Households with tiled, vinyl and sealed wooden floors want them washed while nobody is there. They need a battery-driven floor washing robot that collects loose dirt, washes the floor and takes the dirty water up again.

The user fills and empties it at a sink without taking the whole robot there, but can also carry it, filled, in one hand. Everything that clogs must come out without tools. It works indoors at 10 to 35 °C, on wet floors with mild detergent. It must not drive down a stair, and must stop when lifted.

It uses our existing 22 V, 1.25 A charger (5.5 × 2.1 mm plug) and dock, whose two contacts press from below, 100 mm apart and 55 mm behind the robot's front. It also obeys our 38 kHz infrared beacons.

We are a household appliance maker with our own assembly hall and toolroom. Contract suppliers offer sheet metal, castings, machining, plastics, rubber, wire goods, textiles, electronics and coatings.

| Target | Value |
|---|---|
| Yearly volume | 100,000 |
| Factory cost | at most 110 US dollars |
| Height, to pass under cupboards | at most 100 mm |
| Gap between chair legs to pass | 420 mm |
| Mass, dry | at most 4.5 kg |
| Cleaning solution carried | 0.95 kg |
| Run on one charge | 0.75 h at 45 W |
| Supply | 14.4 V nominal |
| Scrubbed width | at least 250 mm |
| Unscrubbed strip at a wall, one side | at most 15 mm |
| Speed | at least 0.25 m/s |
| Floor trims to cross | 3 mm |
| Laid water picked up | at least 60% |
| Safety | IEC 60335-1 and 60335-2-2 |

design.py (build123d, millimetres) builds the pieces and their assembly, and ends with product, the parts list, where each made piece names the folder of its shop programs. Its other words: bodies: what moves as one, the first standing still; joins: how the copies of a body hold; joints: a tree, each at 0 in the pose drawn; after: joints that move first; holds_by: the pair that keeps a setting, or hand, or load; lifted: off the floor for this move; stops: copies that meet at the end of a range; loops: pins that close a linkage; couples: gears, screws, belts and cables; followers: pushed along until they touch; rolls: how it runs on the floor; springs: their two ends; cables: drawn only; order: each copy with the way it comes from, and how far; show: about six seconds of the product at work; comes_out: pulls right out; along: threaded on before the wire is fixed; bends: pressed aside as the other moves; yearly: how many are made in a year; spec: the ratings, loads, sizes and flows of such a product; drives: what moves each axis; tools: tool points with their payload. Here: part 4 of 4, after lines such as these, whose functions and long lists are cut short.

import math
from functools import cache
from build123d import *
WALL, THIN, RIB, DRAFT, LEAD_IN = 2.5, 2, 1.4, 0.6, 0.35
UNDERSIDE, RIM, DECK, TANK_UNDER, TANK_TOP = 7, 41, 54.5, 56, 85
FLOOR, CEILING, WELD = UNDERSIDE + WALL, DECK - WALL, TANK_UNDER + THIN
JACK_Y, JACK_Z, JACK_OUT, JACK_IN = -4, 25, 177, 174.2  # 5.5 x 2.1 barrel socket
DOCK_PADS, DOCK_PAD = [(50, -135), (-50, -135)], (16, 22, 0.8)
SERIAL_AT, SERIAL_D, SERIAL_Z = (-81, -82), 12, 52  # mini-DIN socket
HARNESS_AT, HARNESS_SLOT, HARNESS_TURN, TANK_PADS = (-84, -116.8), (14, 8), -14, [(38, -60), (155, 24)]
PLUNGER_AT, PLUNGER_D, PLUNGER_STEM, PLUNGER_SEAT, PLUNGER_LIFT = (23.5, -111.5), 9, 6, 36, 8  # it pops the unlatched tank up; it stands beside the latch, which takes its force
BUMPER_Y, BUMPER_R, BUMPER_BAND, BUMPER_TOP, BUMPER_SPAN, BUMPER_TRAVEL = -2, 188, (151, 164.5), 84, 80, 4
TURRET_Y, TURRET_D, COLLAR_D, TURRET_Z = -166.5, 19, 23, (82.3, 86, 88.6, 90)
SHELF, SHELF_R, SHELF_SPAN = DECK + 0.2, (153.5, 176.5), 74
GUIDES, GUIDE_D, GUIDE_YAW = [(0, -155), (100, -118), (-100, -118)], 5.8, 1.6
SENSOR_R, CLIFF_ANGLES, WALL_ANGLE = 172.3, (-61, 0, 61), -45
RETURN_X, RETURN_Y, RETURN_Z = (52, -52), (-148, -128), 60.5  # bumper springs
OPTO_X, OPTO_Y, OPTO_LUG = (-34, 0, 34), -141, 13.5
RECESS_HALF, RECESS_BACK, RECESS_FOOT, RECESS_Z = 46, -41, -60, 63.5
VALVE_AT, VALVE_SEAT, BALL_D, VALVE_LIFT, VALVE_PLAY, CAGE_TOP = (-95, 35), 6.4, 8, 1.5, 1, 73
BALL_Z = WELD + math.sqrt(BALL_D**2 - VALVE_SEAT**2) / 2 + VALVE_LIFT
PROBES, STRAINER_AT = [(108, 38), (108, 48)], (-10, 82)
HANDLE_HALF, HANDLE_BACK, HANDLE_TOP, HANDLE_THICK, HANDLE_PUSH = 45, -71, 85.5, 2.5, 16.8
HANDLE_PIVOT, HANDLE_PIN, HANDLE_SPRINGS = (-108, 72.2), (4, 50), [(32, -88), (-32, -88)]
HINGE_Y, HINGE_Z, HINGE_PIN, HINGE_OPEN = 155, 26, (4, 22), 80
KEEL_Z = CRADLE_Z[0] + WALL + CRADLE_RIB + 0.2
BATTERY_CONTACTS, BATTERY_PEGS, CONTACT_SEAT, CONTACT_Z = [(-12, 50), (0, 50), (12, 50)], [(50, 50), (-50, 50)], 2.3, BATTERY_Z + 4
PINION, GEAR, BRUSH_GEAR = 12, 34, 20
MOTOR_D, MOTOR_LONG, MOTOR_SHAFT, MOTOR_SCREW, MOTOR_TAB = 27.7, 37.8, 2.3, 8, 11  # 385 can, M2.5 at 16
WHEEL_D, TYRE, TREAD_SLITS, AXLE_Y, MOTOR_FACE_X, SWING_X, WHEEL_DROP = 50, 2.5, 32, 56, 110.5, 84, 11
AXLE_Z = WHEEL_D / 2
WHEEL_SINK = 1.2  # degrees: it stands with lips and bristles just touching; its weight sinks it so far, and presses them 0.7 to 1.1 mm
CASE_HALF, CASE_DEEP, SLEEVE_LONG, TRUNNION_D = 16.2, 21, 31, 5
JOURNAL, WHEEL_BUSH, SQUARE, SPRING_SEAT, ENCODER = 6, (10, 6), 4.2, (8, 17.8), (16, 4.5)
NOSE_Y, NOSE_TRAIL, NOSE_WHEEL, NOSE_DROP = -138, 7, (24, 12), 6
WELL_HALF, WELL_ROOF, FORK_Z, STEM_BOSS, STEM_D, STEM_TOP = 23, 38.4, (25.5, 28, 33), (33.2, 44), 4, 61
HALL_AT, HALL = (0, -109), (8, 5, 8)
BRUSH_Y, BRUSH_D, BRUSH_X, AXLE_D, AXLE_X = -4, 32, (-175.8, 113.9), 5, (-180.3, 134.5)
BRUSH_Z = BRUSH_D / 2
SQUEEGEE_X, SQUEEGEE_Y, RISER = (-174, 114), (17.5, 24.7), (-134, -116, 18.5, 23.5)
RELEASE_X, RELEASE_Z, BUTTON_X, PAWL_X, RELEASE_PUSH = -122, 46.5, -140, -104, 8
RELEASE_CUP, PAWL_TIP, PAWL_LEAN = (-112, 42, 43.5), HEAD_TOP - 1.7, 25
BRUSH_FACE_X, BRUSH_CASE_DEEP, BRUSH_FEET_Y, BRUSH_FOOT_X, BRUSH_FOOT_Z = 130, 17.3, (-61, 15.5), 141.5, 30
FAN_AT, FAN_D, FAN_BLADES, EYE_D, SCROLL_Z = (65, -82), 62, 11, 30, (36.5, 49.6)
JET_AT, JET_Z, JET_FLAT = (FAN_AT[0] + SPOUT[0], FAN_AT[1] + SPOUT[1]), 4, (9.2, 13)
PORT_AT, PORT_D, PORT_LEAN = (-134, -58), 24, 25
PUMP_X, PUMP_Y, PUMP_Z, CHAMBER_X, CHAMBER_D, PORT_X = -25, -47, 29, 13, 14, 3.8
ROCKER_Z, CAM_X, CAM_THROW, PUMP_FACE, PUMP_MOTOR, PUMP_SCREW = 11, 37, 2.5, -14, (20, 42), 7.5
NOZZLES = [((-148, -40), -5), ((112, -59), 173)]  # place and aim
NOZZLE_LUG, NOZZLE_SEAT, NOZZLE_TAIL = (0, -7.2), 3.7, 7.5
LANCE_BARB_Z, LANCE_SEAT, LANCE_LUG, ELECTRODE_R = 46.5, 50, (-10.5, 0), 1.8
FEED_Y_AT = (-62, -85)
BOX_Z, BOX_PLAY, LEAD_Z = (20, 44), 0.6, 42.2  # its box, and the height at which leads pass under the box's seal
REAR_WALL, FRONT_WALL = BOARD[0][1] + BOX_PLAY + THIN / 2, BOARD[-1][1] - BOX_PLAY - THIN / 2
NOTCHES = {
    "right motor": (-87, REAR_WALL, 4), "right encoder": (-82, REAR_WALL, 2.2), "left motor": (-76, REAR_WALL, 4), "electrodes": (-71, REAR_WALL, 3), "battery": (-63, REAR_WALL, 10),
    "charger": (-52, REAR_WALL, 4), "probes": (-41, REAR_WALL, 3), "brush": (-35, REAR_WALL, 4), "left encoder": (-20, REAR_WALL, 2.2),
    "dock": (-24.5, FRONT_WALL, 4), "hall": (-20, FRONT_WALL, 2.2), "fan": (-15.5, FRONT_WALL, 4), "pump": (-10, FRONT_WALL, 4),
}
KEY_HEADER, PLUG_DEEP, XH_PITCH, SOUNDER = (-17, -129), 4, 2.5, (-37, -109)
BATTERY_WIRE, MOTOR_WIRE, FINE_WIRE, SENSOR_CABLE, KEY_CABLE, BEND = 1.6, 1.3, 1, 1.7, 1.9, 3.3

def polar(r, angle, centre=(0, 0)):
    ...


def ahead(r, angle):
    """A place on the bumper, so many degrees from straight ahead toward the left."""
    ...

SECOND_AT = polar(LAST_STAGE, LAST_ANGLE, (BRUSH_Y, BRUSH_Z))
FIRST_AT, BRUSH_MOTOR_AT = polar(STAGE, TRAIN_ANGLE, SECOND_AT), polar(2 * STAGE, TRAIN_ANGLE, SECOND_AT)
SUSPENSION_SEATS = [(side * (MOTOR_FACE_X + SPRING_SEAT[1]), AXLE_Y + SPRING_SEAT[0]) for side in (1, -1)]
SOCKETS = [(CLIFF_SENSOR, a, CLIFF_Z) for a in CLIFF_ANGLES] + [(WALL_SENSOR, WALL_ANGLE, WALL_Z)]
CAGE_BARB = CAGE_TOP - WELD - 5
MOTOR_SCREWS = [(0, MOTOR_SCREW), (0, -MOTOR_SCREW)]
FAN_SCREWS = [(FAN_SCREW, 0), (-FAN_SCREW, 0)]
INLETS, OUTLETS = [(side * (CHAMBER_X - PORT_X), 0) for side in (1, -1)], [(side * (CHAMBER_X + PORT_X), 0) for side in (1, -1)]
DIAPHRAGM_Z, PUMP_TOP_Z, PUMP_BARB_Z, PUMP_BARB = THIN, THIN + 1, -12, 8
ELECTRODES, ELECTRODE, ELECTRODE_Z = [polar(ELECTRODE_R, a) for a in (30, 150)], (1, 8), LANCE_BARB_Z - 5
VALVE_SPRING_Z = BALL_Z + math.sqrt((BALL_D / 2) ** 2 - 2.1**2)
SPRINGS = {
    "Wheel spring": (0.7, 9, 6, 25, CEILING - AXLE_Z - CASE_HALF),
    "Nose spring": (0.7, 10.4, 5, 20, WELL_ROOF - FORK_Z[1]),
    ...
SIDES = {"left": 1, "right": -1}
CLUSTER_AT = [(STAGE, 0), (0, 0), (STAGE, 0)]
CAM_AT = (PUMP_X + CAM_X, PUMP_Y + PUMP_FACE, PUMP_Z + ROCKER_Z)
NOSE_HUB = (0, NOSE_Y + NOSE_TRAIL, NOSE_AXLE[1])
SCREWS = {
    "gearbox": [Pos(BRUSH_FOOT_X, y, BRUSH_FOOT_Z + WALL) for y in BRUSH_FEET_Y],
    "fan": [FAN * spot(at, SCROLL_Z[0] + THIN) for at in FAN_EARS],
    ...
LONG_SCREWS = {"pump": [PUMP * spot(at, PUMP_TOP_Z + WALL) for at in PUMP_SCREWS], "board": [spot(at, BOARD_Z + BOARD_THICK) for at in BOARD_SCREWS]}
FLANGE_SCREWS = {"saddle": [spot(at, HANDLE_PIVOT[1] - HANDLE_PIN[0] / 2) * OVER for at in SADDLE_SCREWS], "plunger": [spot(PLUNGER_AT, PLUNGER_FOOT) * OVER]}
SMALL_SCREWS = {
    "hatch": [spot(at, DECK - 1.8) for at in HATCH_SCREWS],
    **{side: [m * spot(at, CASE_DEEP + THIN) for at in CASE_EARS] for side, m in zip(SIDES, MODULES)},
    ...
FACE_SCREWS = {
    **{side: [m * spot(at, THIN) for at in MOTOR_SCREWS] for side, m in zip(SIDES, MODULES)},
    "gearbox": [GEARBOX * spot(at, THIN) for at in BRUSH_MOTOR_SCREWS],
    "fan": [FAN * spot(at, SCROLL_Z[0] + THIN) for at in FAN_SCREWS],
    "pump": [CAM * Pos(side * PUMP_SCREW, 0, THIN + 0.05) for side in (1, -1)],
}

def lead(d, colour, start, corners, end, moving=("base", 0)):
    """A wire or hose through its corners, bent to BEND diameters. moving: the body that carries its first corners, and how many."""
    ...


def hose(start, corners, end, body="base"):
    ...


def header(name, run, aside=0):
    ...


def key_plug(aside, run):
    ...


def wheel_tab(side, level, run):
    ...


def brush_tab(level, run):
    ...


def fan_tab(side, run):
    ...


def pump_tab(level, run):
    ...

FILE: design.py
def battery_tail(n, run):
    return (BATTERY_CONTACTS[n][0], BATTERY_CONTACTS[n][1] - 0.6, CONTACT_Z - 8.1), (0, -run, 0)


def probe_tail(n, run):
    return (PROBES[n][0] - 0.6, PROBES[n][1], TANK_UNDER - 8.1), (-run, 0, 0)


def electrode_tail(n, run):
    return (VALVE_AT[0] + ELECTRODES[n][0], VALVE_AT[1] + ELECTRODES[n][1] - 0.5, LANCE_BARB_Z - 4.3), (0, -run, 0)


def jack_tag(side, run):
    return (JACK_OUT - 13, JACK_Y + side * 2, JACK_Z), (-run, 0, 0)


def dock_tag(n, run):
    return (*DOCK_PADS[n], UNDERSIDE + DOCK_PAD[2] / 2), (0, 0, run)


def socket_top(n, run):
    size, angle, mouth = SOCKETS[n]
    return (*ahead(SENSOR_R, angle), mouth + 8), (0, 0, run)


def opto_side(n, side, run):
    return (OPTO_X[n] + side * 7, OPTO_Y + 8.5, DECK + 5), (side * run, 0, 0)


def pump_tail(at, run):
    return (PUMP_X + at[0], PUMP_Y - PUMP_BARB, PUMP_Z + PUMP_BARB_Z), (0, -run, 0)


def nozzle_tail(n, run):
    return (*NOZZLES[n][0], FLOOR + NOZZLE_TAIL), (0, 0, run)


def feed_fork(branch, run):
    way = 1 if branch else -1
    return (FEED_Y_AT[0] + way * 8, FEED_Y_AT[1] + branch * 2.2, FLOOR + 2.5), (way * run, 0, 0)


def strainer_tail(run):
    return (*STRAINER_AT, KEEL_Z + THIN + 13), (0, 0, run)


def cage_tail(run):
    return (VALVE_AT[0], VALVE_AT[1] + 12, WELD + CAGE_BARB), (0, run, 0)

def lance_tail(run):
    return (VALVE_AT[0], VALVE_AT[1] - 11, LANCE_BARB_Z), (0, -run, 0)


def encoder_side(side, run):
    return (side * (MOTOR_FACE_X - MOTOR_LONG - ENCODER[1] / 2), AXLE_Y - ENCODER[0] / 2, AXLE_Z), (0, -run, 0)


def upright(at, z, run):
    return (*at, z), (0, 0, run)


def notch(name, outside, inside, aside=0):
    """The two corners between which a lead passes its notch in the board's box."""
    x, y, wide = NOTCHES[name]
    out = 1 if y == REAR_WALL else -1
    return [(x + aside, y + out * outside, LEAD_Z), (x + aside, y - out * inside, LEAD_Z)]


def collar(n, above, below):
    """The two corners between which a lead passes the deck's collar, in one of two rows of five."""
    x, y = polar(1.5 if n % 2 else -1.5, HARNESS_TURN + 90, polar(2.4 * (n // 2 - 2), HARNESS_TURN, HARNESS_AT))
    return [(x, y, DECK + above), (x, y, DECK - below)]


RED, DARK, BLUE, YELLOW, SHEATH = "red rubber", "black rubber", "blue rubber", "yellow rubber", "grey rubber"
CABLES = [
    # Solution: from the sump to the valve, from the lance to the pump, and to the nozzles
    hose(strainer_tail(17), [], cage_tail(28), "tank"),
    hose(lance_tail(30), [(-96, -61, 18)], feed_fork(0, 10)),
    hose(feed_fork(1, 6), [], pump_tail(INLETS[1], 20)),
    hose(feed_fork(-1, 7), [], pump_tail(INLETS[0], 18)),
    hose(pump_tail(OUTLETS[1], 22), [(-65, -67, 16), (-96, -46, 20)], nozzle_tail(0, 20)),
    hose(pump_tail(OUTLETS[0], 17), [(46, -64, 24)], nozzle_tail(1, 17)),
    # Motors and encoders
    lead(MOTOR_WIRE, RED, wheel_tab(1, 1, 5), [(25, 35, 38), (-70, 7, 40), (-76, -1, 43), (-68, -45, 37), *notch("left motor", 5, 6, -1)], header("left motor", 6, -1), ("left arm", 1)),
    lead(MOTOR_WIRE, DARK, wheel_tab(1, -1, 4), [(75, 17, 48), (72, -17, 40), (-58, -36, 36), *notch("left motor", 4, 6, 1)], header("left motor", 6, 1), ("left arm", 1)),
    lead(SENSOR_CABLE, SHEATH, encoder_side(1, 4), [(79, 22, 41), (76, -17, 45), (70, -39, 50), (11, -47, 50), *notch("left encoder", 6, 4)], header("left encoder", 8), ("left arm", 1)),
    lead(MOTOR_WIRE, RED, wheel_tab(-1, 1, 4), [(-92, -36, 47), *notch("right motor", 3, 6, -1)], header("right motor", 6, -1), ("right arm", 1)),
    lead(MOTOR_WIRE, DARK, wheel_tab(-1, -1, 7), [(-81, 23, 43), (-93, -38, 42), *notch("right motor", 5, 6, 1)], header("right motor", 6, 1), ("right arm", 1)),
    lead(SENSOR_CABLE, SHEATH, encoder_side(-1, 4), [(-76, 13, 47), (-92, -46, 37), *notch("right encoder", 4, 5)], header("right encoder", 8), ("right arm", 1)),
    lead(MOTOR_WIRE, RED, brush_tab(1, 14), [(9, -43, 50), *notch("brush", 5, 6, -1)], header("brush", 6, -1)),
    lead(MOTOR_WIRE, DARK, brush_tab(-1, 48), [(3, -63, 31), (-1, -62, 35), (-19, -56, 39), *notch("brush", 6, 6, 1)], header("brush", 6, 1)),
    lead(MOTOR_WIRE, RED, fan_tab(1, 3), [(-2, -109, 29), *notch("fan", 8, 4, -1)], header("fan", 7, -1)),
    lead(MOTOR_WIRE, DARK, fan_tab(-1, 4), [(2, -107, 32), *notch("fan", 7, 5, 1)], header("fan", 7, 1)),
    lead(MOTOR_WIRE, RED, pump_tab(1, 3), [(-6, -115, 47), *notch("pump", 6, 14, -1)], header("pump", 6, -1)),
    lead(MOTOR_WIRE, DARK, pump_tab(-1, 5), [(1, -112, 44), (-4, -117, 46), *notch("pump", 4, 16, 1)], header("pump", 6, 1)),
    # Battery, thermistor, charging socket and dock pads
    lead(BATTERY_WIRE, RED, battery_tail(0, 5), [(-69, 11, 39), (-79, 0, 43), *notch("battery", 5, 5, -3.3)], header("battery", 7, -3.96)),
    lead(BATTERY_WIRE, DARK, battery_tail(1, 6), [(-30, 34, 37), (-72, 17, 40), (-78, -14, 49), *notch("battery", 3, 5)], header("battery", 7)),
    lead(FINE_WIRE, YELLOW, battery_tail(2, 5), [(-69, 13, 37), (-86, -3, 47), *notch("battery", 7, 3, 3.3)], header("battery", 7, 3.96)),
    lead(MOTOR_WIRE, RED, jack_tag(1, 4), [(149, -4, 43), (19, -32, 37), *notch("charger", 19, 6, -1)], header("charger", 6, -XH_PITCH / 2)),
    lead(MOTOR_WIRE, DARK, jack_tag(-1, 5), [(150, -28, 50), (-11, -56, 50), *notch("charger", 6, 6, 1)], header("charger", 6, XH_PITCH / 2)),
    lead(MOTOR_WIRE, RED, dock_tag(0, 6), [(27, -130, 42), *notch("dock", 5, 4, 1)], header("dock", 7, -XH_PITCH / 2)),
    lead(MOTOR_WIRE, DARK, dock_tag(1, 5), [(-24, -128, 41), *notch("dock", 2, 3, -1)], header("dock", 14, XH_PITCH / 2)),
    # Sensors in the base, and the serial socket
    lead(SENSOR_CABLE, SHEATH, upright(HALL_AT, FLOOR + HALL[2], 5), [(-14, -114, 30), *notch("hall", 9, 5)], header("hall", 6)),
    lead(FINE_WIRE, BLUE, electrode_tail(0, 5), [(-91, -7, 46), (-91, -52, 51), *notch("electrodes", 5, 10, 0.75)], header("electrodes", 5, 0.75)),
    lead(FINE_WIRE, YELLOW, electrode_tail(1, 11), [(-92, -10, 42), (-72, -44, 28), *notch("electrodes", 3, 3, -0.75), (-75, -78, 39)], header("electrodes", 6, -0.75)),
    lead(FINE_WIRE, BLUE, probe_tail(0, 4), [(69, -38, 41), (1, -41, 49), *notch("probes", 5, 3, -0.75), (-38, -72, 43)], header("probes", 10, -0.75)),
    lead(FINE_WIRE, YELLOW, probe_tail(1, 4), [(72, -38, 47), (1, -42, 51), *notch("probes", 4, 3, 0.75), (-34, -82, 39)], header("probes", 5, 0.75)),
    lead(SENSOR_CABLE, SHEATH, upright(SERIAL_AT, SERIAL_Z - 12, -4), [(-88, -77, 30), (-96, -84, 37)], header("serial", 7)),
    # Key board and the sensors above the deck
    lead(KEY_CABLE, SHEATH, key_plug(-1.5, 9), [(-70, -116, 65), *collar(9, 9, 8)], header("keys", 8, -1.5)),
    lead(KEY_CABLE, SHEATH, key_plug(1.5, 6), [(-21, -124, 59), (-74, -115, 71), *collar(8, 7, 8), (-58, -111, 43)], header("keys", 8, 1.5)),
    lead(SENSOR_CABLE, SHEATH, opto_side(0, -1, 4), [(-54, -133, 69), (-75, -129, 74), *collar(7, 10, 8)], header("right bumper", 7)),
    lead(SENSOR_CABLE, SHEATH, opto_side(1, -1, 2), [(-73, -130, 70), *collar(6, 9, 13)], header("nose drop", 8)),
    lead(SENSOR_CABLE, SHEATH, opto_side(2, -1, 2), [(-70, -136, 70), *collar(0, 9, 6)], header("left bumper", 6)),
    lead(SENSOR_CABLE, SHEATH, socket_top(0, 20), [(-148, -90, 59), *collar(1, 10, 7)], header("right cliff", 7), ("bumper", 1)),
    lead(SENSOR_CABLE, SHEATH, socket_top(3, 18), [*collar(3, 11, 7)], header("wall", 7), ("bumper", 1)),
    lead(SENSOR_CABLE, SHEATH, socket_top(1, 30), [(-43, -158, 67), *collar(2, 9, 8)], header("middle cliff", 7), ("bumper", 1)),
    lead(SENSOR_CABLE, SHEATH, socket_top(2, 8), [(148, -90, 60), (117, -109, 65), (7, -125, 65), *collar(5, 19, 9)], header("left cliff", 7), ("bumper", 1)),
    lead(SENSOR_CABLE, SHEATH, upright((0, TURRET_Y), TURRET_Z[0] - 3, -8), [(-72, -137, 73), (-78, -131, 72), (-83, -118, 66), *collar(4, 5, 11)], header("beacon", 7), ("bumper", 1)),
]


def copies(name, *numbers):
    return [f"{name}-{n}" for n in numbers]


def one(*names):
    return [f"{name}-1" for name in names]


def numbered(name, uses):
    """The copies of a screw, by their use."""
    numbers = iter(range(1, 99))
    return {use: [f"{name}-{next(numbers)}" for place in places] for use, places in uses.items()}


def made(material, finish, *names, **more):
    return {name: {"folder": name.lower().replace(" ", "_"), "material": material, "finish": finish, **more} for name in names}


def bought(name, material, finish, grams, **more):
    return {"bought": name, "material": material, "finish": finish, "grams": grams, **more}


def bought_motor(name, title, grams, shaft_grams, screws):
    threads = [{"male": False, "d": 2.5, "pitch": 0.45, "from": [x, y, 0], "to": [x, y, -3.5]} for x, y in screws]
    return {name: bought(title, "steel", "zinc steel", grams, threads=threads), f"{name} shaft": bought(title, "steel", "steel", shaft_grams)}


def hinge(name, on, at, axis, moves=None, **more):
    return {"name": name, "type": "hinge", "on": on, "moves": moves or name, "at": list(at), "axis": list(axis), **more}


def put(names, way=None, travel=60, **more):
    return {"put": names if isinstance(names, list) else [names], **({"from": list(way), "travel": travel} if way else {}), **more}


def group(name, *steps):
    return {"group": name, "steps": list(steps)}


UP, DOWN, LEFT, RIGHT, FRONT, BACK = (0, 0, 1), (0, 0, -1), (1, 0, 0), (-1, 0, 0), (0, -1, 0), (0, 1, 0)
SCREW, SMALL, FACE = numbered("Screw", SCREWS), numbered("Small screw", SMALL_SCREWS), numbered("Motor screw", FACE_SCREWS)
LONG, FLANGED = numbered("Long screw", LONG_SCREWS), numbered("Flange screw", FLANGE_SCREWS)
SLATE, NAVY, GREY, SILVER, BLACK, WHITE = "#7f9fb3 plastic", "#2f5476 plastic", "#6f8595 plastic", "#b4bac2 paint", "black plastic", "white plastic"
STAGE_RATIO = -GEAR / PINION

bodies, joints, couples, stops, springs, drives, joins, wheel_steps = {}, [], [], [], [], [], [], []
for n, (side, way) in enumerate(SIDES.items(), 1):
    housing, cover, motor_can, shaft, pinion_copy, gear, axle, clip, lay_pin, seal, wheel, tyre, coil = (
        f"{name}-{n}" for name in ("Drive housing", "Drive cover", "Wheel motor", "Wheel motor shaft", "Pinion", "Wheel gear", "Wheel axle", "Wheel clip", "Lay pin", "Wheel seal", "Wheel", "Tyre", "Wheel spring"))
    clusters, bushes = copies("Cluster gear", 3 * n - 2, 3 * n - 1, 3 * n), copies("Wheel bush", 2 * n - 1, 2 * n)
    arm, out, inward = f"{side} arm", (way, 0, 0), (-way, 0, 0)
    train = [(f"{side} wheel", gear, 0), *[(f"{side} gear {k + 1}", clusters[k], CLUSTER_AT[k][0]) for k in (2, 1, 0)], (f"{side} rotor", pinion_copy, 0)]
    bodies |= {arm: [housing, cover, motor_can, lay_pin, *bushes, seal, *SMALL[side], *FACE[side]], f"{side} wheel": [gear, axle, wheel, tyre, clip],
               **{name: [copy] for name, copy, offset in train[1:4]}, f"{side} rotor": [shaft, pinion_copy]}
    joints += [hinge(f"{side} suspension", "base", (way * SWING_X, AXLE_Y, AXLE_Z), (0, way, 0), arm, range=[-WHEEL_SINK, WHEEL_DROP], lifted=True),
               *[hinge(name, arm, (way * (MOTOR_FACE_X + 12), AXLE_Y + offset, AXLE_Z), LEFT) for name, copy, offset in train]]
    couples += [{"follows": b[0], "drive": a[0], "ratio": STAGE_RATIO, "between": [b[1], a[1]]} for a, b in zip(train, train[1:])]
    stops += [{"joint": f"{side} suspension", "at": -WHEEL_SINK, "between": [housing, "Deck-1"]}, {"joint": f"{side} suspension", "at": WHEEL_DROP, "between": [cover, "Chassis-1"]}]
    springs += [{"copy": coil, "from": [arm, [*SUSPENSION_SEATS[n - 1], AXLE_Z + CASE_HALF]], "to": ["base", [*SUSPENSION_SEATS[n - 1], CEILING]]}]
    # 8 mN m at 7,400 rpm through 64 to 1 at 68%; the bridge limits the peak to 1.1 A, which spares the teeth
    drives += [{"joint": f"{side} wheel", "by": [motor_can, shaft], "rated": 0.35, "peak": 0.6, "speed": 690}]
    joins += [[pinion_copy, shaft, "press"], [gear, axle, "press"], [clip, axle, "snap"], *[[copy, cover, "press"] for copy in (*bushes, seal)], [tyre, wheel, "glue"]]
    wheel_steps += [
        group(f"{side} cover", put(cover), put(bushes[0], inward), put(bushes[1], out), put(seal, out)),
        group(f"{side} output", put(axle), put(gear, inward)),
        group(f"{side} tyre", put(wheel), put(tyre, out)),
        group(f"{side} module", put(housing), put([motor_can, shaft], inward), put(FACE[side], out), put(pinion_copy, out), put(lay_pin, out), *[put(c, out) for c in clusters], put(f"@{side} output", out),
              put(f"@{side} cover", out), put(SMALL[side], out), put(f"@{side} tyre", out), put(clip, FRONT, 10)),
        put(f"@{side} module", UP, 70)]

PORT_WAY = (math.sin(math.radians(PORT_LEAN)), 0, math.cos(math.radians(PORT_LEAN)))

product = {
    "name": "Floor washing robot",
    "yearly": 100000,
    "pieces": {
        **made("ABS", GREY, "Chassis", "Deck", "Board box", "Hatch", "Cradle", "Hood", "Filter frame", "Air jet", "Wheel"),
        **made("ABS", SLATE, "Bumper", "Turret cap", "Head"),
        **made("ABS", NAVY, "Tank top", "Tank bottom", "Valve cage"),
        **made("ABS", SILVER, "Handle", "Hinge cap", "Panel"),
        **made("ABS", BLACK, "Bumper carrier"),
        **made("PC", "#39434b plastic", "Turret lens"),
        **made("PC", "#587890 plastic", "Panel film"),
        **made("PA6-GF30", BLACK, "Drive housing", "Drive cover", "Brush case", "Brush cover"),
        **made("PA6-GF30", WHITE, "Wheel gear", "Brush gear", "Pump cam"),
        **made("PA6", WHITE, "Pinion", "Nose wheel"),
        **made("PP-GF30", BLACK, "Fan scroll", "Fan lid", "Impeller"),
        **made("acetal (POM)", WHITE, "Cluster gear", "Release lever", "Plunger", "Pump top", "Pump rocker", "Nozzle", "Lance"),
        **made("acetal (POM)", WHITE, "Pump base", set=True),
        **made("acetal (POM)", "#565e62 plastic", "Brush cap", "Nose fork"),
        **made("silicone", "#a9b0b4 rubber", "Keypad", "Tank plug", "Serial cap", "Diaphragm"),
        **made("rubber CR", "black rubber", "Tyre"),
        **made("rubber EPDM", "grey rubber", "Squeegee", "Vacuum port", "Riser boot", "Long strip", "Short strip"),
        **made("foam", "black foam", "Riser seal", "Port seal", "Fan seal", "Filter seal", "Lance seal", "Box seal", "Hatch seal"),  # soft, with closed cells
        **made("fabric", "white fabric", "Filter mesh"),
        **made("stainless steel 304", "stainless steel", "Keeper", "Nose stem", "Brush axle", "Wheel axle", *SPRINGS),
        **made("nickel silver", "nickel", "Dock pad"),
        **made("FR4", "green", "Main board", "Key board"),
        **bought_motor("Wheel motor", "brushed DC motor 385, 14.4 V, 9500 rpm, 8 mN m, knurled shaft 7 mm, with potted 5 V Hall encoder", 78, 1.3, MOTOR_SCREWS),
        **bought_motor("Brush motor", "brushed DC motor 385, 14.4 V, 9500 rpm, 8 mN m, knurled shaft 17 mm", 75, 1.6, MOTOR_SCREWS),
        **bought_motor("Fan motor", "brushed DC motor 520, 14.4 V, 17000 rpm, 10 mN m, knurled shaft", 70, 0.9, FAN_SCREWS),
        **bought_motor("Pump motor", "gear motor 20 mm, 12 V, 90 rpm, 0.1 N m", 42, 4.5, [(PUMP_SCREW, 0), (-PUMP_SCREW, 0)]),
        "Battery": bought("NiMH battery pack 14.4 V 3.5 Ah, 12 sub-C cells, with thermistor, thermal cut-out and two clips", "ABS", "#3f6fa8 plastic", 750),
        "Brush": bought("tufted nylon roller brush 32 x 290 on a PP core", "PP", "#4aa86b plastic", 50),
        "Spreader": bought("nylon strip brush 288 x 10", "PA6", BLACK, 7),
        "Cliff sensor": bought("infrared reflective cliff sensor, 5 V, potted", "PC", BLACK, 3),
        "Wall sensor": bought("infrared reflective wall sensor, side looking, 5 V, potted", "PC", BLACK, 4),
        "Beacon receiver": bought("infrared receiver module 38 kHz, 5 V, with cone mirror", "PC", BLACK, 1),
        "Optical switch": bought("slotted optical sensor, 5 mm gap, 5 V, with leads", "PC", BLACK, 1.5),
        "Hall switch": bought("Hall effect sensor, 5 V, switches at 1.5 mT, potted", "PC", BLACK, 1),
        "Serial socket": bought("mini-DIN socket, 7 pole, flanged, potted", "PBT", BLACK, 4),
        "Spring contact": bought("spring-loaded contact pin 4 x 9 at 1 N, free length 10.5, stroke 2.5, 5 A, with flange and knurl", "brass", "gold", 0.6),
        "Duckbill valve": bought("duckbill check valve 4.6 mm, opens at 1.5 kPa", "silicone", "red rubber", 0.05),
        "Strainer": bought("suction strainer 8 mm with stainless screen", "ABS", WHITE, 1),
        "Valve ball": bought("valve ball 8 mm, 70 Shore A", "rubber EPDM", "black rubber", 0.3),
        "Hose fork": bought("Y hose connector for 2.5 mm bore", "ABS", WHITE, 0.3),
        "Wheel bush": bought("sintered bronze bush 6 x 10 x 6", "bronze", "bronze", 2),
        "Wheel seal": bought("shaft seal 6 x 10 x 2 NBR", "rubber NBR", "black rubber", 0.2),
        "Hub sleeve": bought("ground stainless inner ring 8 x 10 x 10", "stainless steel", "stainless steel", 2.2),
        "Hub bush": bought("sintered bronze bush 10 x 14 x 6", "bronze", "bronze", 3),
        "Hub seal": bought("shaft seal 10 x 14 x 3 NBR", "rubber NBR", "black rubber", 0.4),
        "Fan shaft seal": bought("lip seal 2.3 x 6 x 2 FKM", "rubber FKM", "black rubber", 0.1),
        "Nose pin": bought("centre-grooved pin ISO 8742 3 x 18", "stainless steel", "stainless steel", 1),
        "Rocker pin": bought("centre-grooved pin ISO 8742 3 x 12", "stainless steel", "stainless steel", 0.65),
        "Hinge pin": bought("half-length taper grooved pin ISO 8745 4 x 22", "stainless steel", "stainless steel", 2.1),
        "Flange screw": bought("thread-forming screw 2.9 x 6.5 with 10 mm flange head", "stainless steel", "stainless steel", 0.9,
                               threads=[{"male": True, "d": 2.9, "pitch": -1.1, "from": [0, 0, 0], "to": [0, 0, -6.5]}]),
        "Guide washer": bought("large washer ISO 7093 M3", "stainless steel", "stainless steel", 0.35),
        **{name: {"bought": size, "material": "stainless steel", "finish": "stainless steel"} for name, size in {
            "Screw": "TAPPING 2.9x9.5", "Long screw": "TAPPING 2.9x13", "Small screw": "TAPPING 2.2x6.5", "Motor screw": "ISO7045 M2.5x5", "Lay pin": "ISO2338 3x22",
            "Idler pin": "ISO2338 3x16", "Handle pin": "ISO2338 4x50", "Probe": "ISO2338 2x20", "Electrode": "ISO2338 1x8", "Stem clip": "DIN6799 3.2", "Wheel clip": "DIN6799 3.2",
            "Socket nut": "ISO4035 M8x1"}.items()},  # motor screws and nut are thread-locked
        "Charging socket": {"bought": "JACK 5.5x2.1"},
        "Magnet": {"bought": "MAGNET 6x3"},
    },
    "bodies": {
        "base": ["Chassis-1"],
        **bodies,
        "caster": one("Nose fork", "Nose stem", "Stem clip"),
        "nose wheel": one("Nose wheel", "Magnet", "Nose pin"),
        "brush": one("Brush", "Brush axle", "Brush gear", "Hub sleeve"),
        "brush gear 2": ["Cluster gear-8"],
        "brush gear 1": ["Cluster gear-7"],
        "brush rotor": ["Brush motor shaft-1", "Pinion-3"],
        "fan": one("Impeller", "Fan motor shaft"),
        "pump": one("Pump cam", "Pump motor shaft"),
        "rocker": one("Pump rocker", "Rocker pin"),
        "release": one("Release lever"),
        "bumper": [*one("Bumper", "Bumper carrier", "Turret lens", "Turret cap", "Beacon receiver", "Wall sensor"), *copies("Cliff sensor", 1, 2, 3), *SCREW["bumper"], *SMALL["sensor"]],
        "cradle": [*one("Cradle", "Hinge cap"), *SCREW["cap"]],
        "tank": [*one("Tank top", "Tank bottom", "Valve cage", "Strainer", "Handle pin"), "Duckbill valve-5", *copies("Tank plug", 1, 2), *copies("Probe", 1, 2), *FLANGED["saddle"]],
        "handle": one("Handle"),
        "plunger": ["Plunger-1", *FLANGED["plunger"]],
        "valve": one("Valve ball"),
    },
    "joins": [
        *joins,
        # Hot-plate and ultrasonic welds; the ridges that melt away are left out
        ["Tank top-1", "Tank bottom-1", "weld"], ["Valve cage-1", "Tank bottom-1", "weld"], ["Hood-1", "Deck-1", "weld"], ["Fan lid-1", "Fan scroll-1", "weld"],
        *[[copy, "Tank bottom-1", "press"] for copy in (*copies("Tank plug", 1, 2), "Duckbill valve-5")],
        *[[copy, "Tank bottom-1", "glue"] for copy in ("Strainer-1", *copies("Probe", 1, 2))],
        *[[copy, "Deck-1", "press"] for copy in (*copies("Spring contact", 1, 2, 3, 4, 5), "Vacuum port-1")],
        *[[copy, "Deck-1", "glue"] for copy in one("Riser boot", "Lance seal", "Fan seal", "Box seal")],
        *[[copy, "Hatch-1", "glue"] for copy in one("Serial socket", "Hatch seal")],
        *[[copy, "Chassis-1", "press"] for copy in (*copies("Hinge pin", 1, 2), *one("Long strip", "Short strip"))],
        *[[copy, "Chassis-1", "glue"] for copy in (*copies("Dock pad", 1, 2), *one("Air jet", "Hall switch", "Hose fork"))],
        *[[copy, "Brush case-1", "press"] for copy in one("Hub bush", "Hub seal")],
        *[[copy, "Pump base-1", "press"] for copy in copies("Duckbill valve", 1, 2)],
        *[["Pump base-1", copy, "stake"] for copy in copies("Duckbill valve", 3, 4)],
        *[[copy, "Head-1", "press"] for copy in (*copies("Brush cap", 1, 2), *one("Squeegee", "Spreader", "Eject spring"))],
        *[[copy, "Lance-1", "overmould"] for copy in copies("Electrode", 1, 2)],
        *[[*one(a, b), "press"] for a, b in (("Nose stem", "Nose fork"), ("Nose pin", "Nose wheel"), ("Rocker pin", "Pump rocker"), ("Brush", "Brush axle"),
                                              ("Impeller", "Fan motor shaft"), ("Pump cam", "Pump motor shaft"), ("Hub sleeve", "Brush gear"), ("Fan shaft seal", "Fan scroll"), ("Serial cap", "Serial socket"))],
        *[[*one(a, b), "glue"] for a, b in (("Beacon receiver", "Bumper"), ("Turret lens", "Bumper"), ("Turret cap", "Turret lens"), ("Panel film", "Panel"), ("Magnet", "Nose wheel"),
                                             ("Riser seal", "Riser boot"), ("Port seal", "Vacuum port"), ("Filter seal", "Filter frame"), ("Filter mesh", "Filter frame"))],
        ["Pinion-3", "Brush motor shaft-1", "press"], ["Stem clip-1", "Nose stem-1", "snap"], ["Battery-1", "Deck-1", "snap"], ["Filter frame-1", "Hood-1", "rests"],
    ],
    "joints": [
        *joints,
        {"name": "caster", "type": "turn-slide", "on": "base", "moves": "caster", "at": [0, NOSE_Y, WELL_ROOF], "axis": UP, "range": [-NOSE_DROP, 0], "lifted": True},
        hinge("nose wheel", "caster", NOSE_HUB, LEFT),
        hinge("brush", "base", (0, BRUSH_Y, BRUSH_Z), LEFT),
        *[hinge(name, "base", (BRUSH_FACE_X + 9, *at), LEFT) for name, at in (("brush gear 2", SECOND_AT), ("brush gear 1", FIRST_AT), ("brush rotor", BRUSH_MOTOR_AT))],
        hinge("fan", "base", (*FAN_AT, SCROLL_Z[0]), UP),
        hinge("pump", "base", CAM_AT, BACK),
        hinge("rocker", "base", (PUMP_X, PUMP_Y, CAM_AT[2]), BACK),
        hinge("release", "base", (RELEASE_X, BRUSH_Y, RELEASE_Z), FRONT, range=[0, RELEASE_PUSH]),
        # A knock on one side also swings the bumper about 1 degree round its middle post
        {"name": "bumper", "type": "slide", "on": "base", "moves": "bumper", "at": [*GUIDES[0], SHELF], "axis": BACK, "range": [0, BUMPER_TRAVEL]},
        # The latch holds the tank shut; open, it leans past centre on its stop and its weight keeps it in the cradle. A hand holds it only on the way
        hinge("tank hinge", "base", (0, HINGE_Y, HINGE_Z), RIGHT, "cradle", range=[0, HINGE_OPEN], after={"handle": HANDLE_PUSH}, holds_by="hand"),
        {"name": "tank slide", "type": "slide", "on": "cradle", "moves": "tank", "at": [0, 125, TANK_UNDER], "axis": FRONT, "range": [0, 75], "comes_out": True, "holds_by": "hand", "after": {"handle": HANDLE_PUSH, "tank hinge": HINGE_OPEN}},
        hinge("handle", "tank", (0, *HANDLE_PIVOT), RIGHT, range=[0, HANDLE_PUSH]),
        {"name": "plunger", "type": "slide", "on": "base", "moves": "plunger", "at": [*PLUNGER_AT, PLUNGER_SEAT], "axis": UP, "range": [0, PLUNGER_LIFT]},
        {"name": "valve", "type": "slide", "on": "tank", "moves": "valve", "at": [*VALVE_AT, BALL_Z], "axis": UP, "range": [-VALVE_LIFT, VALVE_PLAY]},
    ],
    "stops": [
        *stops,
        {"joint": "caster.slide", "at": 0, "between": one("Nose fork", "Chassis")}, {"joint": "caster.slide", "at": -NOSE_DROP, "between": one("Stem clip", "Chassis")},
        *[{"joint": "bumper", "at": at, "between": one("Bumper carrier", "Deck")} for at in (0, BUMPER_TRAVEL)],
        {"joint": "handle", "at": 0, "between": one("Handle", "Tank bottom")}, {"joint": "handle", "at": HANDLE_PUSH, "between": one("Handle", "Tank top")},
        {"joint": "plunger", "at": PLUNGER_LIFT, "between": [*FLANGED["plunger"], "Deck-1"]},
        *[{"joint": "release", "at": at, "between": one("Release lever", "Chassis")} for at in (0, RELEASE_PUSH)],
        {"joint": "tank hinge", "at": HINGE_OPEN, "between": one("Cradle", "Chassis")},
    ],
    "couples": [
        *couples,
        {"follows": "brush gear 2", "drive": "brush", "ratio": -BRUSH_GEAR / PINION, "between": ["Cluster gear-8", "Brush gear-1"]},
        {"follows": "brush gear 1", "drive": "brush gear 2", "ratio": STAGE_RATIO, "between": ["Cluster gear-7", "Cluster gear-8"]},
        {"follows": "brush rotor", "drive": "brush gear 1", "ratio": STAGE_RATIO, "between": ["Pinion-3", "Cluster gear-7"]},
    ],
    "loops": [{"between": ["rocker", "pump"], "type": "slot", "at": [CAM_AT[0] + CAM_THROW, PUMP_Y, CAM_AT[2]], "axis": BACK, "along": LEFT}],
    "followers": [{"joint": "valve", "between": one("Valve ball", "Lance"), "toward": -1}, {"joint": "plunger", "between": one("Plunger", "Tank bottom"), "toward": 1}],
    "bends": [one("Diaphragm", "Pump rocker")],
    "springs": [
        *springs,
        {"copy": "Nose spring-1", "from": ["caster", [0, NOSE_Y, FORK_Z[1]]], "to": ["base", [0, NOSE_Y, WELL_ROOF]]},
        *[{"copy": f"Bumper spring-{n}", "from": ["bumper", [x, RETURN_Y[0], RETURN_Z]], "to": ["base", [x, RETURN_Y[1], RETURN_Z]]} for n, x in enumerate(RETURN_X, 1)],
        *[{"copy": f"Handle spring-{n}", "from": ["tank", [*at, RECESS_Z]], "to": ["handle", [*at, RECESS_Z + SPRINGS["Handle spring"][4]]]} for n, at in enumerate(HANDLE_SPRINGS, 1)],
        {"copy": "Release spring-1", "from": ["release", [RELEASE_CUP[0], BRUSH_Y, RELEASE_CUP[2]]], "to": ["base", [RELEASE_CUP[0], BRUSH_Y, CEILING]]},
        {"copy": "Plunger spring-1", "from": ["base", [*PLUNGER_AT, PLUNGER_SEAT]], "to": ["plunger", [*PLUNGER_AT, TANK_UNDER - THIN]]},
        {"copy": "Valve spring-1", "from": ["valve", [*VALVE_AT, VALVE_SPRING_Z]], "to": ["tank", [*VALVE_AT, CAGE_TOP - THIN]]},
    ],
    "drives": [
        *drives,
        {"joint": "brush", "by": one("Brush motor", "Brush motor shaft"), "rated": 0.08, "peak": 0.25, "speed": 3600},
        # At 90 rpm the pump lays 21 ml a minute
        {"joint": "fan", "by": one("Fan motor", "Fan motor shaft"), "rated": 0.01, "peak": 0.03, "speed": 90000},
        {"joint": "pump", "by": one("Pump motor", "Pump motor shaft"), "rated": 0.1, "peak": 0.3, "speed": 540},
    ],
    "tools": [{"on": "Tank bottom-1", "at": [0, 85, WELD], "payload_kg": 0.95}],  # the clean side takes 0.98 l; the probes call the dirty side full at 0.65 l, 68% of 0.95 l
    "rolls": {"along": FRONT, "wheels": [["left wheel", "Tyre-1"], ["right wheel", "Tyre-2"], ["nose wheel", "Nose wheel-1"]], "driven_by": "left wheel"},  # each drive wheel has its own motor
    # Rails: battery 14.4 V, 5 A fuse (3 A at work); charger 22 V, 1.25 A; logic 5 V, 0.1 A from the regulator U2, fed by the power latch Q6 or by the charger.
    # Wheel motors: bridges U3 and U4, limited to 1.1 A, by J3 and J4; their encoders by J22 and J23.
    # Brush, fan and pump motors: switches Q1 to Q3 with shunts, by J5 to J7. The pump stops when a blocked jet raises its current.
    # Battery and thermistor J1; charging socket J2, dock pads J8; cliff sensors J9 to J11; wall sensor J12; beacon receiver J13;
    # bumper switches J14 and J16; nose drop J15; Hall switch J17; lance electrodes J18; tank probes J19; serial socket J20; key board J21.
    # There is no stop button: the Power key or a lasting nose drop turns all five drives off.
    # Each lead ends in a crimped, keyed plug that fills its socket on the board; the plugs are left out
    "cables": CABLES,
    "order": [
        put("Chassis-1"),
        put([*copies("Nozzle", 1, 2), *one("Air jet", "Hall switch", "Hose fork")], UP), put(SMALL["nozzle"], UP),
        put([*copies("Dock pad", 1, 2), *one("Long strip", "Short strip")], DOWN, 20),
        put("Charging socket-1", LEFT, 30), put("Socket nut-1", path=[[-11, 0, 0], [0, 0, 40]]),
        group("nose roller", put("Nose wheel-1"), put("Magnet-1", LEFT)),
        group("caster", put("Nose fork-1"), put("Nose stem-1", UP), put("@nose roller", DOWN), put("Nose pin-1", LEFT), put("Nose spring-1", UP)),
        put("@caster", DOWN, 70), put("Stem clip-1", RIGHT, 10),
        *wheel_steps,
        group("hub", put("Brush gear-1"), put("Hub sleeve-1", RIGHT)),
        group("gearbox", put("Brush case-1"), put([*copies("Idler pin", 1, 2), "Hub bush-1"], LEFT), put("Hub seal-1", RIGHT), put(one("Brush motor", "Brush motor shaft"), RIGHT), put(FACE["gearbox"], LEFT),
              put("@hub", LEFT), put("Cluster gear-8", LEFT), put("Cluster gear-7", LEFT), put("Pinion-3", LEFT), put("Brush cover-1", LEFT), put(SMALL["gearbox"], LEFT)),

        put("@gearbox", UP), put(SCREW["gearbox"], UP),
        group("fan", put("Fan scroll-1"), put(one("Fan motor", "Fan motor shaft"), DOWN), put([*FACE["fan"], "Fan shaft seal-1"], UP), put("Impeller-1", UP), put("Fan lid-1", UP)),
        put("@fan", UP), put(SCREW["fan"], UP),
        group("valves", put("Pump base-1"), put(copies("Duckbill valve", 1, 2, 3, 4), UP)),
        group("pump", put("Pump top-1"), put(one("Pump motor", "Pump motor shaft"), FRONT), put(FACE["pump"], BACK), put("Pump cam-1", BACK),
              put("Pump rocker-1", path=[[-12, 0, 0], [0, 0, 30]]), put("Rocker pin-1", BACK), put("Diaphragm-1", DOWN), put("@valves", DOWN), put(SCREW["pump"], DOWN)),
        put("@pump", UP), put(LONG["pump"], UP),
        put("Board box-1", UP), put("Main board-1", UP), put(LONG["board"], UP),
        group("roller", put("Brush axle-1"), put("Brush-1", LEFT, 320)),
        group("head", put("Head-1"), put("Brush cap-1", path=[[6, 0, 0], [0, 0, -40]]), put("@roller", path=[[4.6, 0, 0], [0, 0, -40]]), put("Brush cap-2", LEFT), put("Eject spring-1", LEFT, 30),
              put(one("Squeegee", "Spreader"), DOWN)),
        put("@head", RIGHT, 320), put("Release lever-1", UP), put("Release spring-1", UP),
        # The lance is moulded round its electrodes
        group("lance", put(copies("Electrode", 1, 2)), put("Lance-1", UP)),
        group("deck", put("Deck-1"), put("@lance", DOWN), put([*SMALL["lance"], *one("Fan seal", "Box seal"), *copies("Wheel spring", 1, 2)], DOWN),
              put([*copies("Spring contact", 1, 2, 3, 4, 5), *one("Hood", "Lance seal", "Keeper", "Plunger spring"), *copies("Optical switch", 1, 2, 3)], UP),
              put([*SMALL["opto"], *SMALL["keeper"], "Plunger-1"], UP), put(FLANGED["plunger"], DOWN)),
        # The deck's leads are laid in while it stands tilted on its rear edge. Four sockets guide it down, and their screws shut it from above before the base is turned over
        put("@deck", UP), put(SCREW["pilot"], UP), put(SCREW["deck"], DOWN), put("Riser boot-1", UP), put("Riser seal-1", UP),
        group("carrier", put("Bumper carrier-1"), put([*copies("Cliff sensor", 1, 2, 3), "Wall sensor-1"], DOWN), put(SMALL["sensor"], DOWN)),
        put("@carrier", UP), put(copies("Guide washer", 1, 2, 3), UP), put(SCREW["guide"], UP), put(copies("Bumper spring", 1, 2), UP),
        group("panel", put("Panel-1"), put("Keypad-1", DOWN), put("Key board-1", DOWN), put(SMALL["keys"], DOWN)),
        put("@panel", UP), put(SCREW["panel"], UP), put("Panel film-1", UP),
        group("bumper", put("Bumper-1"), put("Beacon receiver-1", UP), put("Turret lens-1", UP), put("Turret cap-1", UP)),
        put("@bumper", UP, 100), put(SCREW["bumper"], DOWN),
        # The leads of deck, bumper and panel are plugged in through the hatch
        group("hatch", put("Hatch-1"), put("Hatch seal-1", DOWN), put("Serial socket-1", UP), put("Serial cap-1", UP)),
        put("@hatch", UP), put(SMALL["hatch"], UP),
        group("filter", put("Filter frame-1"), put("Filter mesh-1", UP), put("Filter seal-1", UP)),
        put("@filter", UP), put("Battery-1", UP), put("Vacuum port-1", PORT_WAY, 80), put("Port seal-1", UP),
        put("Cradle-1", UP), put("Hinge pin-1", LEFT, 30), put("Hinge pin-2", RIGHT, 30),
        group("handle", put("Handle-1"), put("Handle pin-1", LEFT)),
        group("tank", put("Tank bottom-1"), put([*copies("Probe", 1, 2), "Duckbill valve-5", *one("Strainer", "Valve ball")], UP), put("Valve spring-1", UP), put("Valve cage-1", UP),
              put("Tank top-1", UP), put("Tank plug-1", DOWN), put("Tank plug-2", BACK),
              put("@handle", path=[[0, 0, -2.9], [0, -40, 0]]), put(FLANGED["saddle"], DOWN), put(copies("Handle spring", 1, 2), BACK, 20)),
        # The tank's sprung hook swings aside as it passes the keeper
        put("@tank", UP, 90), put("Hinge cap-1", UP), put(SCREW["cap"], DOWN),
    ],
    "show": [
        {"move": {"left wheel": 690, "right wheel": 690, "brush": 2160, "fan": 3600, "pump": 720}, "seconds": 2.5, "steady": True},
        {"move": {"bumper": BUMPER_TRAVEL}, "seconds": 0.3},
        {"move": {"bumper": 0, "left wheel": 460, "right wheel": 460}, "seconds": 0.8},
        {"move": {"handle": HANDLE_PUSH}, "seconds": 0.4},
        {"move": {"tank hinge": HINGE_OPEN}, "seconds": 1.3},
        {"move": {"tank hinge": 0}, "seconds": 1},
        {"move": {"handle": 0}, "seconds": 0.3},
    ],
    "spec": {
        "grams": 3900, "size": [370, 371, 90], "volts": 14.4, "watts": 45, "run_hours": 0.75,
        "flows": [
            {"of": "air", "in": [0, sum(SQUEEGEE_Y) / 2, 3], "out": [JET_AT[0] - 6, JET_AT[1], UNDERSIDE + 1.5], "bore": 2},
            {"of": "water", "in": [VALVE_AT[0], VALVE_AT[1] + 11, WELD + CAGE_BARB], "out": [VALVE_AT[0], VALVE_AT[1] - 10, LANCE_BARB_Z], "open": {"valve": 0}, "shut": {"valve": -VALVE_LIFT}, "bore": 0.8},
        ],
    },
}
